**Background**

Garden shops and their customers want a large outdoor wind chime with a deep tone, to hang from a tree branch or under a porch. Small chimes sound thin and high. This one has six notes, stays out all year and needs no tools to put up: the owner lifts it onto a hook that is already there. We expect to sell 400 a year.

**Goals**

- Six different notes, with all fundamentals between 65 and 125 Hz: deep, but not too low to hear.
- Neighbouring notes at least 4% apart in frequency, and each within 10 cents of its place in one equal-tempered scale.
- It starts to sound in a light breeze of 3 m/s, from any direction.
- If the suspension of one sounding piece fails, the other five stay up.

**Constraints**

- Hanging length, from the top of the hanger to the lowest point: 2.25 m at most, so that it clears the ground under a hook at 2.5 m.
- Width: 300 mm at most, so that it fits between porch posts and branches.
- Mass: 6 kg at most, so that one person can lift it overhead.
- It hangs on a garden hook of rod up to 10 mm thick and must not slip off or open.
- The suspension from the hook holds five times the chime's own weight, to allow for gales and for people pulling on it.
- It hangs outdoors through sun, rain and frost. Water must not collect in it.
- People walk past the lower end, so nothing there may be pointed or sharp.

**Design reasoning**

**What the notes ask of the tubes**

A bar or tube that hangs free rings at a frequency set by its material, its section and the square of its length. Six fundamentals between 65 and 125 Hz must fit in a chime 2.25 m long and 6 kg in mass, so the tubes come first.

I take 25.4 mm square aluminium tube, alloy 6063, with a 1.6 mm wall. Its radius of gyration is 9.74 mm and sound travels in it at about 5,055 m/s, so one bare metre rings at 3.56 × 5,055 × 0.00974 = 175 Hz. A powder coat adds mass and brings that to about 173 Hz.

Two alternatives lose on mass:

- **Steel** of the same section needs almost the same lengths, because its ratio of stiffness to density is almost the same. Even with the top note at the 125 Hz limit, six steel tubes weigh about 9.5 kg.
- **38 mm aluminium tube** is stiffer, so it must be longer for the same note. With the top note again at 125 Hz, the six come to 9.9 m and 6.2 kg before anything else is added.

Round tube would be lighter. Square tube gives the strikers a flat face and the cord liners a flat seat.

**Which six notes**

Six notes of a pentatonic scale span a full octave, and 65 to 125 Hz is less than an octave. I choose D2, E flat 2, E2, F2, G2 and A2, tuned to A4 = 432 Hz. D, F and A make a minor chord. The fundamentals run from 72 to 108 Hz and the lengths from 1,549 to 1,266 mm: for A2, 1,000 × √(173/108) = 1,266 mm. A whole-tone set would also fit; this one is a choice of ear, and its three semitone steps rub when they sound together.

**A circle, so that any wind will do**

Six tubes in a row would answer only wind across the row. In a circle round a hanging disc, some tube is always in the disc's way. The tube centres lie on a 97 mm radius, 60° apart, which puts the flat inner faces 84.3 mm from the axis.

Each striker is 135 mm across. It moves 84.3 − 67.5 = 16.8 mm to meet a tube head on, and about 19 mm when it heads between two. The opening between neighbouring tubes is 62 mm, so the disc cannot escape.

**Two strikers at different heights**

Both strikers hang on one cord from the ring. The lower one meets the tubes at 70 to 85% of their length. That is close to the lower node of the fundamental, at 77.6%, so it mostly wakes the overtones. The upper one meets them at 39 to 48%, near the middle, where a blow wakes the fundamental well. The lower one travels about twice as far and strikes first. It also pushes the tube away from the upper one, which can join in only when a gust sets cord and tubes swinging; that is to be tested.

The strikers are HDPE, 25.4 mm thick and about 0.35 kg each. HDPE is softer than a metal disc and kinder to the tubes' coat.

**A sail for 3 m/s**

The sail hangs in free air, 89 mm below the longest tube. It is an aluminium plate, 156 × 184 × 2 mm, with an area of 0.0253 m² once its corners are cut. A 3 m/s wind square on it pushes with 0.5 × 1.2 × 3² × 1.15 × 0.0253 = 0.157 N.

The cord carries 8.1 N above the upper striker and 4.7 N between the two. The lower striker would therefore drift 0.157 × (803/8.1 + 469/4.7) = 31 mm if no tube stood in its way. It needs 17 to 19 mm if the tubes hang still.

The corners are cut back by 41 mm, so the sail swings no right-angled point at passers-by.

**Hanging a tube without deadening it**

A tube rings longest when held at a node. The fundamental's upper node is 22.4% of the length from the top, and that of the next mode is at 13.2%. The cord holes lie between them, at 16.7 to 18.2%. This favours the overtones, which the ear hears best at these pitches, and the fundamental fades somewhat sooner.

On a single cord a tube could turn and show the strikers a corner. Instead each tube hangs on a sling: a cord that crosses the tube and rises to two plate holes 86 mm apart. The spread legs hold the flat face inward and still let the tube swing outward when struck.

One cord laced through all six tubes would save knots, but a single break would drop them all. Each tube has its own sling, with a stopper knot at each end.

Nylon snap grommets line the tube holes and keep the cord off cut metal. The open tube ends let rain through. A sawn end, even deburred and coated, would turn four square corners to passers-by. Those at the lower end are therefore ground to a 5 mm round, which shortens each corner by 3 mm.

**The plate and the ring**

The top plate is 19 mm HDPE board, 267 mm across. It needs no paint and does not rot. The sling knots sit on its flat top. Pockets 6 mm wide and 8 mm deep would shade them, but the twelve would hold about 2 ml of rain, which drains only slowly past the knots.

Three bridle cords, each hitched to the ring at its middle, give six legs. Each leg passes down through the plate midway between one tube's sling holes and ends in a knot underneath. The load then crosses only 43 mm of plate. The 105 mm opening clears the centre cord and saves 0.16 kg.

Five times the chime's weight is about 260 N, or 43 N a knot. A 4.8 mm knot round a 2 mm hole bears on 15 mm², which gives 2.9 MPa, low for HDPE. The legs lean about 35°, so each carries 43/cos 35° = 53 N. The cord breaks at 890 N, and I allow half of that at a knot. If one bridle took the whole load, its two legs would carry 159 N each.

The ring is 4 mm hard-drawn stainless wire with a 25 mm opening. Under the hook it bends at about 260 × 14.5/π = 1,200 N·mm, or 190 MPa. Its weld goes to the side, where the stress is about 120 MPa; even annealed 304 yields only at about 205 MPa.

**Making 400 a year**

- **Tubes:** sawn over length from stock, ground round at the four lower corners, struck and trimmed to the note at the top only, cross-drilled, deburred, then powder coated. They are tuned about 1.3% sharp, because the coat lowers them. The 4.9 mm holes allow for the coat's thickness.
- **Plate and strikers:** routed from stock board on both faces. These are too few and too thick to mould. Holes are flat where a knot bears and countersunk where the cord leaves.
- **Sail:** laser cut, countersunk, tumbled and powder coated. The numbers do not justify a die.
- **Bought:** ring, grommets and 1.6 mm black UV-treated polyester cord.

**Order of assembly**

1. Snap two grommets into each coated tube.
2. Hitch the bridles to the ring, thread them down through the plate, level it and knot them.
3. For each tube, knot a sling, lead it through plate and tube on a needle, and knot the other end with the tube at its height.
4. Tie the centre cord to the ring. Thread on each striker and knot beneath it.
5. Tie on the sail, then trim and fuse the tails.

**Check against the brief**

- **Fundamentals 65 to 125 Hz:** met by calculation, 72 to 108 Hz.
- **Notes 4% apart:** met; the closest are a semitone, 5.9%.
- **Within 10 cents:** to be tested on coated tubes. The shop trims to 5 cents. The coat takes off 22, so its weight must stay within a fifth from tube to tube.
- **Sounds at 3 m/s from any direction:** to be tested. The sum takes the sail square to the wind and leaves out wind on the tubes, which can swing them as far as the striker or further. Both drifts must be worked out together before release; if they differ by less than 19 mm, the sail must change.
- **One suspension fails, five stay:** met; each tube has its own sling.
- **Length 2.25 m:** met, 2,032 mm.
- **Width 300 mm:** met, 267 mm.
- **Mass 6 kg:** met, a little over 5 kg.
- **Hook of 10 mm rod:** met; the closed ring opens 25 mm, goes on without tools and is held down by the chime's 52 N.
- **Five times its weight:** met by calculation; knots and hitches to be tested.
- **Weather and water:** to be tested. The tubes drain freely and the plate's top has no pockets. A bridle hole, closed by its knot beneath, can hold 0.785 × (2² − 1.6²) × 19 = 21 mm³ round the cord and 4 mm³ in its countersink, about half a drop; a striker's hole holds slightly less. On the flat top the sling knots get more sun than in pockets; drainage and the cord's life in sunlight are to be tested. Holes that stay wet need a drain groove across the knot's seat.
- **Nothing pointed or sharp:** to be tested. The sail's corners are cut and its edges tumbled; the tubes' lower corners are ground to a 5 mm round, and the straight edges between them deburred and coated. The finished ends and the sail are still to be tested by hand.

Weak spots remain. In light wind the overtones outweigh the deep fundamentals. The brief wants a deep tone, so this stays open: the upper striker must grow until it strikes first, unless the buyer, still to be asked, prefers this sound. The tubes differ in weight, so their common centre lies about 4 mm off the axis; the plate hangs slightly off level and the striking gaps differ by a few millimetres. Tubes B and E must trade places, which brings the 4 mm under 1 mm. The cord bears directly on the sail's coated hole, which is the first place to look for wear; it needs a nylon liner, not yet in the model.

design.py (build123d, millimetres) builds the pieces and their assembly, and ends with product, the parts list, where each made piece names the folder of its shop programs.

FILE: design.py
"""Wind chime, 80 in: six square tubes, two strikers and a sail, strung on cord."""
from math import atan2, cos, degrees, pi, radians, sin, sqrt

from build123d import *

HEIGHT = 2032
TURN = -11.5  # of the whole chime on its hook

RING_D, RING_WIRE = 33, 4  # stock welded ring 4 x 25, strung with its weld at the side

CORD_D = 1.6  # 1/16 in braided polyester
CORD_BEND = 1.5 * CORD_D
KNOT_D, TAIL = 3 * CORD_D, 8  # Ashley stopper knots with fused tails; all knots are drawn as balls
TIE_TAIL = 13  # of the knots at the ring and at the sail
LOOP_W = 8  # of the loose loops round the ring and through the sail
HITCH_PITCH = 10  # degrees along the ring from one turn of a hitch to the next
MIDDLE_ASIDE = 9  # degrees by which the middle bridle makes room for the centre cord
CORD_HOLE, CORD_SINK = 2, 4  # flat where the knot bears, countersunk where the cord leaves
POCKET_D, POCKET_DEPTH = 6, 8  # for the knots under the strikers

PLATE_D, PLATE_T, RIM_R = 267, 19, 8  # 3/4 in plastic lumber
PLATE_Z = 1847  # underside
OPENING_D = 105
EDGE_R = 3  # on the plate's opening and on the strikers

TUBE = 25.4  # stock 1 in square tube
WALL, TUBE_CORNER_R = 1.6, 0.5
END_R, END_IN, END_UP = 5, 13, 4.6  # round of the lower corners; its centre's distance from the tube's axis and end
TUBE_CIRCLE_R, TUBE_TOP = 97, 1822
FIRST_BEARING = 150  # of the shortest tube
TOP_NOTE_HZ = 108  # the tubes sound A2, G2, F2, E2, E flat 2 and D2, tuned to A4 = 432 Hz
METRE_HZ = 173  # fundamental of one metre of the coated tube, hanging free
# Each tube's semitones below the top note, and its cord holes' depth: between the upper nodes of its first two modes
TUBES = {"A": (0, 212), "B": (2, 227), "C": (4, 242), "D": (5, 258), "E": (6, 270), "F": (7, 282)}
SLING_SPAN = 86  # between the two plate holes of one tube

# Standard nylon snap grommet: 1/8 in bore, for a 3/16 in hole in a 1/16 in wall
GROMMET_D, GROMMET_LIP = 7, 1.6
GROMMET_BORE, GROMMET_SHANK, GROMMET_LENGTH = 3.2, 4.7, 7
GROMMET_BARB, GROMMET_GRIP = 5.6, 1.8
TUBE_HOLE, TUBE_SINK = 4.9, 5.4  # the coat closes the hole to 3/16 in

STRIKER_D, STRIKER_T = 135, 25.4  # 1 in plastic lumber
UPPER_Z, LOWER_Z = 1198, 729  # undersides
GUST_TRAVEL = 39  # of the lower striker when a gust of about 4 m/s catches the sail

SAIL_W, SAIL_H, SAIL_CORNER, SAIL_TIP_R = 156, 184, 41, 1
SAIL_T, SAIL_SINK = 2, 5  # the hole is countersunk on both faces to spare the cord
SAIL_HOLE, SAIL_HOLE_DOWN = 4, 11
SAIL_TURN = -22

PITCH = 360 / len(TUBES)
BEARINGS = {name: FIRST_BEARING + i * PITCH for i, name in enumerate(TUBES)}
NOTE_HZ = {name: TOP_NOTE_HZ / 2 ** (semitones / 12) for name, (semitones, _) in TUBES.items()}
LENGTHS = {name: round(1000 * sqrt(METRE_HZ / hz)) for name, hz in NOTE_HZ.items()}
PLATE_TOP = PLATE_Z + PLATE_T
RING_R = (RING_D - RING_WIRE) / 2
RING_Z = HEIGHT - RING_D / 2
PIVOT_Z = RING_Z - RING_R  # middle of the wire at the bottom of the ring
WRAP_R = (RING_WIRE + CORD_D) / 2  # of a cord round the ring's wire
KNOT_SEAT = sqrt(KNOT_D ** 2 - CORD_HOLE ** 2) / 2  # from its flat seat to the middle of a knot
POCKET_KNOT = POCKET_DEPTH - KNOT_SEAT  # from the mouth of a pocket to the middle of its knot
STRIKE_GAP = TUBE_CIRCLE_R - (TUBE + STRIKER_D) / 2
SAIL_HOLE_Y = SAIL_H - SAIL_HOLE_DOWN
# Over each tube: a bridle hole between two sling holes
BRIDLE_HOLE = (TUBE_CIRCLE_R, 0)
SLING_HOLES = [(TUBE_CIRCLE_R, side * SLING_SPAN / 2) for side in (-1, 1)]


def make_top_plate():
    with BuildPart() as plate:
        with BuildSketch():
            Circle(PLATE_D / 2)
        extrude(amount=PLATE_T)
        fillet(plate.edges().filter_by(GeomType.CIRCLE), RIM_R)
        Hole(OPENING_D / 2)
        fillet(plate.edges(Select.LAST).filter_by(GeomType.CIRCLE), EDGE_R)
        with PolarLocations(0, len(TUBES), FIRST_BEARING):
            with Locations(BRIDLE_HOLE), Locations(Pos(Z=PLATE_T)):
                CounterSinkHole(CORD_HOLE / 2, CORD_SINK / 2, counter_sink_angle=90)
            with Locations(SLING_HOLES), Locations(Rot(X=180)):
                CounterSinkHole(CORD_HOLE / 2, CORD_SINK / 2, counter_sink_angle=90)
    return plate.part


def make_striker():
    with BuildPart() as striker:
        with BuildSketch():
            Circle(STRIKER_D / 2)
        extrude(amount=STRIKER_T)
        fillet(striker.edges().filter_by(GeomType.CIRCLE), EDGE_R)
        with Locations(Pos(Z=STRIKER_T)):
            CounterSinkHole(CORD_HOLE / 2, CORD_SINK / 2, counter_sink_angle=90)
        with Locations(Rot(X=180)):
            CounterBoreHole(CORD_HOLE / 2, POCKET_D / 2, POCKET_DEPTH)
    return striker.part


def make_tube(name):
    """Hangs from z = 0, with its cord holes along y."""
    length, hole_down = LENGTHS[name], TUBES[name][1]
    with BuildPart() as tube:
        with BuildSketch():
            RectangleRounded(TUBE, TUBE, TUBE_CORNER_R)
            Rectangle(TUBE - 2 * WALL, TUBE - 2 * WALL, mode=Mode.SUBTRACT)
        extrude(amount=-length)
        with BuildSketch(Plane.XZ):  # turned about the tube's axis, it takes off only the four lower corners
            with Locations((END_IN, END_UP - length)):
                Rectangle(END_R + 1, END_R + 1, align=(Align.MIN, Align.MAX))
                Circle(END_R, mode=Mode.SUBTRACT)
        revolve(axis=Axis.Z, mode=Mode.SUBTRACT)
        with Locations([Plane((0, side * TUBE / 2, -hole_down), z_dir=(0, side, 0)) for side in (-1, 1)]):
            CounterSinkHole(TUBE_HOLE / 2, TUBE_SINK / 2, counter_sink_angle=90)
    return tube.part


def make_sail():
    """Lies flat, with its bottom edge on the x axis."""
    with BuildPart() as sail:
        with BuildSketch() as outline:
            Rectangle(SAIL_W, SAIL_H, align=(Align.CENTER, Align.MIN))
            chamfer(outline.vertices(), SAIL_CORNER)
            fillet(outline.vertices(), SAIL_TIP_R)
        extrude(amount=SAIL_T / 2, both=True)
        with Locations([Plane((0, SAIL_HOLE_Y, side * SAIL_T / 2), z_dir=(0, 0, side)) for side in (-1, 1)]):
            CounterSinkHole(SAIL_HOLE / 2, SAIL_SINK / 2, counter_sink_angle=90)
    return sail.part


def make_ring():
    with BuildPart() as ring:
        Torus(RING_R, RING_WIRE / 2, rotation=(90, 0, 0))
    return ring.part


def make_grommet():
    """The head stands on z = 0, and the shank points down."""
    bore, shank, barb, head = (d / 2 for d in (GROMMET_BORE, GROMMET_SHANK, GROMMET_BARB, GROMMET_D))
    with BuildPart() as grommet:
        with BuildSketch(Plane.XZ) as section:  # its spring fingers are drawn as one barb
            Polygon((bore, GROMMET_LIP), (bore, -GROMMET_LENGTH), (shank, -GROMMET_LENGTH), (barb, -GROMMET_GRIP),
                    (shank, -GROMMET_GRIP), (shank, 0), (head, 0), (head, GROMMET_LIP), align=None)
            fillet(section.vertices().group_by(Axis.Y)[-1], GROMMET_LIP / 2)
        revolve(axis=Axis.Z)
    return grommet.part


def knotted_cord(runs, knots):
    """Cord laid along runs of corner points, with a knot at each of the given points."""
    with BuildPart() as cord:
        for knot in knots:
            with Locations(knot):
                Sphere(KNOT_D / 2, rotation=(20, 70, 0))
        for run in runs:
            with BuildLine() as path:
                if len(run) > 2:
                    FilletPolyline(run, radius=CORD_BEND)
                else:
                    Line(run)
            with BuildSketch(Plane(path.line @ 0, z_dir=path.line % 0)):
                Circle(CORD_D / 2)
            sweep()
    return cord.part


def make_bridle(front, back, aside=0):
    """From a stopper knot over one tube, up through the plate to a hitch on the ring, down to a knot over another."""
    centre = Vector(0, 0, RING_Z)
    end = [(-TAIL / 2, PLATE_Z - TAIL), (0, PLATE_Z - KNOT_SEAT), (0, PLATE_TOP)]  # tail, knot, mouth of the hole
    up, down = ([Vector(TUBE_CIRCLE_R, y, z).rotate(Axis.Z, BEARINGS[name]) for y, z in end] for name in (front, back))
    pull = (up[-1] + down[-1]) / 2 - centre
    spread = atan2((up[-1] - down[-1]).length / 2, pull.length - RING_R)
    # A clove hitch keeps the cord from sliding, and so the plate level; it is drawn as a round turn
    corners, hitch = 6, []
    step = (3 * pi - 2 * spread) / corners
    reach = WRAP_R / cos(step / 2)
    for i in range(corners):
        angle = (i - (corners - 1) / 2) * step
        outward = pull.normalized().rotate(Axis.Y, aside + HITCH_PITCH * angle / (2 * pi))
        hitch.append(centre + outward * (RING_R + reach * cos(angle)) - Vector(0, reach * sin(angle)))
    return knotted_cord([[*up, *hitch, *reversed(down)]], [up[1], down[1]])


def make_sling(name):
    """A tube's own cord: from a stopper knot on top of the plate, through the tube, up to a second knot there."""
    x, y = SLING_HOLES[0]
    tail, knot = Vector(x, y, PLATE_TOP + TAIL), Vector(x, y, PLATE_TOP + KNOT_SEAT)
    low = TUBE_TOP - TUBES[name][1] + (GROMMET_BORE - CORD_D) / 2
    leg = [tail, Vector(x, y, PLATE_Z), Vector(x, -TUBE / 2 - GROMMET_LIP - CORD_D, low)]
    run = leg + [Vector(p.X, -p.Y, p.Z) for p in reversed(leg)]
    return knotted_cord([run], [knot, Vector(x, -y, knot.Z)])


def loop(knot_z, reach, aside=0, turn=0):
    """Corner points of a loop that leaves a knot on the axis and comes back to it."""
    near, far = KNOT_D / 5, LOOP_W / 2
    corners = [(0, near, 0), (aside, far, reach), (aside, -far, reach), (0, -near, 0)]
    return [Vector(x, y, knot_z + z).rotate(Axis.Z, turn) for x, y, z in corners]


def make_centre_cord():
    """Hitched to the ring beside the middle bridle, and tied through the sail."""
    top, bottom = PIVOT_Z - WRAP_R - KNOT_D, SAIL_H + KNOT_D
    stoppers = [UPPER_Z + POCKET_KNOT, LOWER_Z + POCKET_KNOT]  # a knot in each striker's pocket
    knots = [(0, 0, z) for z in (top, *stoppers, bottom)]
    aside = 1.5 * CORD_D
    wire_z = RING_Z - sqrt(RING_R ** 2 - aside ** 2)
    hitch = loop(top, wire_z + WRAP_R - top, aside)
    tie = loop(bottom, SAIL_HOLE_Y + (SAIL_HOLE - CORD_D) / 2 - bottom, turn=SAIL_TURN - TURN)
    tails = [[(CORD_D / 4, 0, z), (2 * CORD_D, 0, z + way * TIE_TAIL)] for z, way in ((top, -1), (bottom, 1))]
    return knotted_cord([[knots[0], knots[-1]], hitch, tie, *tails], knots)


def blown(name, travel, twist):
    """The wind has drawn the lower striker so far toward one tube; past the gap, it knocks the tube outward."""
    swing = degrees(travel / (PIVOT_Z - LOWER_Z))
    knock = degrees(max(travel - STRIKE_GAP, 0) / (PLATE_Z - LOWER_Z))
    way = radians(BEARINGS[name] + TURN)
    move = {f"swing {n}": knock if n == name else 0 for n in TUBES}
    for joint, angle in (("strike", swing), ("wind", 2 * swing)):
        move |= {f"{joint}.tilt": -angle * cos(way), f"{joint}.lean": -angle * sin(way)}
    return move | {"wind.turn": twist}


def gust(first, opposite):
    """The lower striker hits one tube, rebounds to the one opposite, and comes back to plumb."""
    return [blown(first, STRIKE_GAP, 20), blown(first, GUST_TRAVEL, 45),
            blown(opposite, STRIKE_GAP, -10), blown(opposite, GUST_TRAVEL, -30), blown(first, 0, 0)]


if __name__ == "__main__":
    hung = Rot(Z=TURN)
    station = {n: hung * Rot(Z=BEARINGS[n]) for n in TUBES}
    tube_top = Pos(TUBE_CIRCLE_R, 0, TUBE_TOP)
    tube_holes = [station[n] * tube_top * Pos(0, side * TUBE / 2, -hole_down) * Rot(X=-side * 90)
                  for n, (_, hole_down) in TUBES.items() for side in (-1, 1)]
    striker, grommet, side_bridle = make_striker(), make_grommet(), make_bridle("B", "A")
    assembly = Compound(children=[
        hung * Pos(Z=RING_Z) * make_ring(),  # Ring-1
        *[hung * Rot(Z=angle) * side_bridle for angle in (0, 180)],  # Side bridle
        hung * make_bridle("C", "F", MIDDLE_ASIDE),  # Middle bridle-1
        hung * Pos(Z=PLATE_Z) * make_top_plate(),  # Top plate-1
        station["A"] * tube_top * make_tube("A"),  # Tube A-1
        station["B"] * tube_top * make_tube("B"),  # Tube B-1
        station["C"] * tube_top * make_tube("C"),  # Tube C-1
        station["D"] * tube_top * make_tube("D"),  # Tube D-1
        station["E"] * tube_top * make_tube("E"),  # Tube E-1
        station["F"] * tube_top * make_tube("F"),  # Tube F-1
        *[place * grommet for place in tube_holes],  # Grommet
        station["A"] * make_sling("A"),  # Sling A-1
        station["B"] * make_sling("B"),  # Sling B-1
        station["C"] * make_sling("C"),  # Sling C-1
        station["D"] * make_sling("D"),  # Sling D-1
        station["E"] * make_sling("E"),  # Sling E-1
        station["F"] * make_sling("F"),  # Sling F-1
        hung * make_centre_cord(),  # Centre cord-1
        *[Pos(Z=z) * striker for z in (UPPER_Z, LOWER_Z)],  # Striker
        Rot(Z=SAIL_TURN) * Rot(X=90) * make_sail(),  # Sail-1
    ])

    across = {n: Vector(0, -1).rotate(Axis.Z, BEARINGS[n] + TURN) for n in TUBES}
    grommets = {n: [f"Grommet-{2 * i + k}" for k in (1, 2)] for i, n in enumerate(TUBES)}
    bridles = ["Side bridle-1", "Side bridle-2", "Middle bridle-1"]
    lumber = {"material": "HDPE", "finish": "#403b35 plastic"}  # recycled, UV-stabilised plastic lumber
    cord = {"bought": "braided polyester cord 1.6 mm, UV-treated, 890 N", "material": "polyester cord",
            "finish": "black plastic", "flexible": True}
    product = {
        "name": "Square-tube wind chime, 80 in",
        "yearly": 400,
        "pieces": {
            "Top plate": {"folder": "top_plate", **lumber},
            "Striker": {"folder": "striker", **lumber},
            "Sail": {"folder": "sail", "material": "aluminium 5052-H32", "finish": "#2e2824 paint"},
            **{f"Tube {n}": {"folder": f"tube_{n.lower()}", "material": "aluminium 6063-T6", "finish": "#634838 paint"}
               for n in TUBES},
            "Ring": {"bought": "welded round ring 4 x 25, hard-drawn wire", "material": "stainless steel 304",
                     "finish": "stainless steel"},
            "Grommet": {"bought": "nylon snap grommet, UV-stabilised, bore 3.2, for a 4.75 hole in a 1.6 wall",
                        "material": "PA6", "finish": "black plastic"},
            "Side bridle": cord, "Middle bridle": cord, "Centre cord": cord, **{f"Sling {n}": cord for n in TUBES}},
        "bodies": {
            "top": ["Ring-1", "Top plate-1", *bridles],  # also sways and turns on its hook
            **{f"tube {n}": [f"Tube {n}-1", f"Sling {n}-1", *grommets[n]] for n in TUBES},
            "strikers": ["Centre cord-1", "Striker-1", "Striker-2"],  # the cord also bends between them
            "sail": ["Sail-1"]},
        "joins": [
            *[[copy, f"Tube {n}-1", "snap"] for n in TUBES for copy in grommets[n]],
            *[[bridle, "Ring-1", "tie"] for bridle in bridles],
            *[["Top plate-1", bridle, "rests"] for bridle in bridles],  # on the six stopper knots
            *[[copy, "Centre cord-1", "rests"] for copy in ("Striker-1", "Striker-2")]],  # each on its knot
        "joints": [  # all hang free on cord, and gravity brings them back to plumb
            # A tube also rocks on the cord through its grommets, and sways a little sideways
            *[{"name": f"swing {n}", "type": "hinge", "on": "top", "moves": f"tube {n}", "slack": True,
               "at": (station[n] * Pos(TUBE_CIRCLE_R, 0, PLATE_Z)).position, "axis": across[n]} for n in TUBES],
            {"name": "strike", "type": "ball", "on": "top", "moves": "strikers", "slack": True,
             "at": [0, 0, PIVOT_Z], "axis": [0, 0, 1]},
            {"name": "wind", "type": "ball", "on": "strikers", "moves": "sail", "slack": True,
             "at": [0, 0, LOWER_Z + POCKET_KNOT], "axis": [0, 0, 1]}],
        "slings": [*[[f"Sling {n}-1", "top", f"tube {n}"] for n in TUBES], ["Centre cord-1", "strikers", "sail"]],
        "order": [
            *[{"group": f"tube {n}", "steps": [
                {"put": [f"Tube {n}-1"]},
                {"put": [grommets[n][0]], "from": across[n], "travel": 10},
                {"put": [grommets[n][1]], "from": -across[n], "travel": 10}]} for n in TUBES],
            {"put": ["Ring-1"]},
            {"put": ["Top plate-1"], "from": [0, 0, -1], "travel": 40},
            {"put": bridles, "in_place": "threaded"},
            # Each sling is knotted, led through plate and tube on a needle, and knotted again with the tube at its height
            *[step for n in TUBES for step in ({"put": [f"@tube {n}"], "from": [0, 0, -1], "travel": 40},
                                               {"put": [f"Sling {n}-1"], "in_place": "threaded"})],
            {"put": ["Centre cord-1"], "in_place": "tied"},
            # Each is threaded on from the free end, and only then is its knot tied
            *[{"put": [copy], "along": "Centre cord-1"} for copy in ("Striker-1", "Striker-2", "Sail-1")]],
        "show": [{"move": move, "seconds": 0.4} for move in gust("D", "A") + gust("E", "B") + gust("F", "C")],
        "stands": False,
        "mounted": ["Ring-1"],
        "carries": [{"on": ["Top plate-1"], "newtons": 210}],  # proof load: with the chime's own, five times its weight
        "spec": {"size": [PLATE_D, PLATE_D, HEIGHT], "grams": 5000},
    }
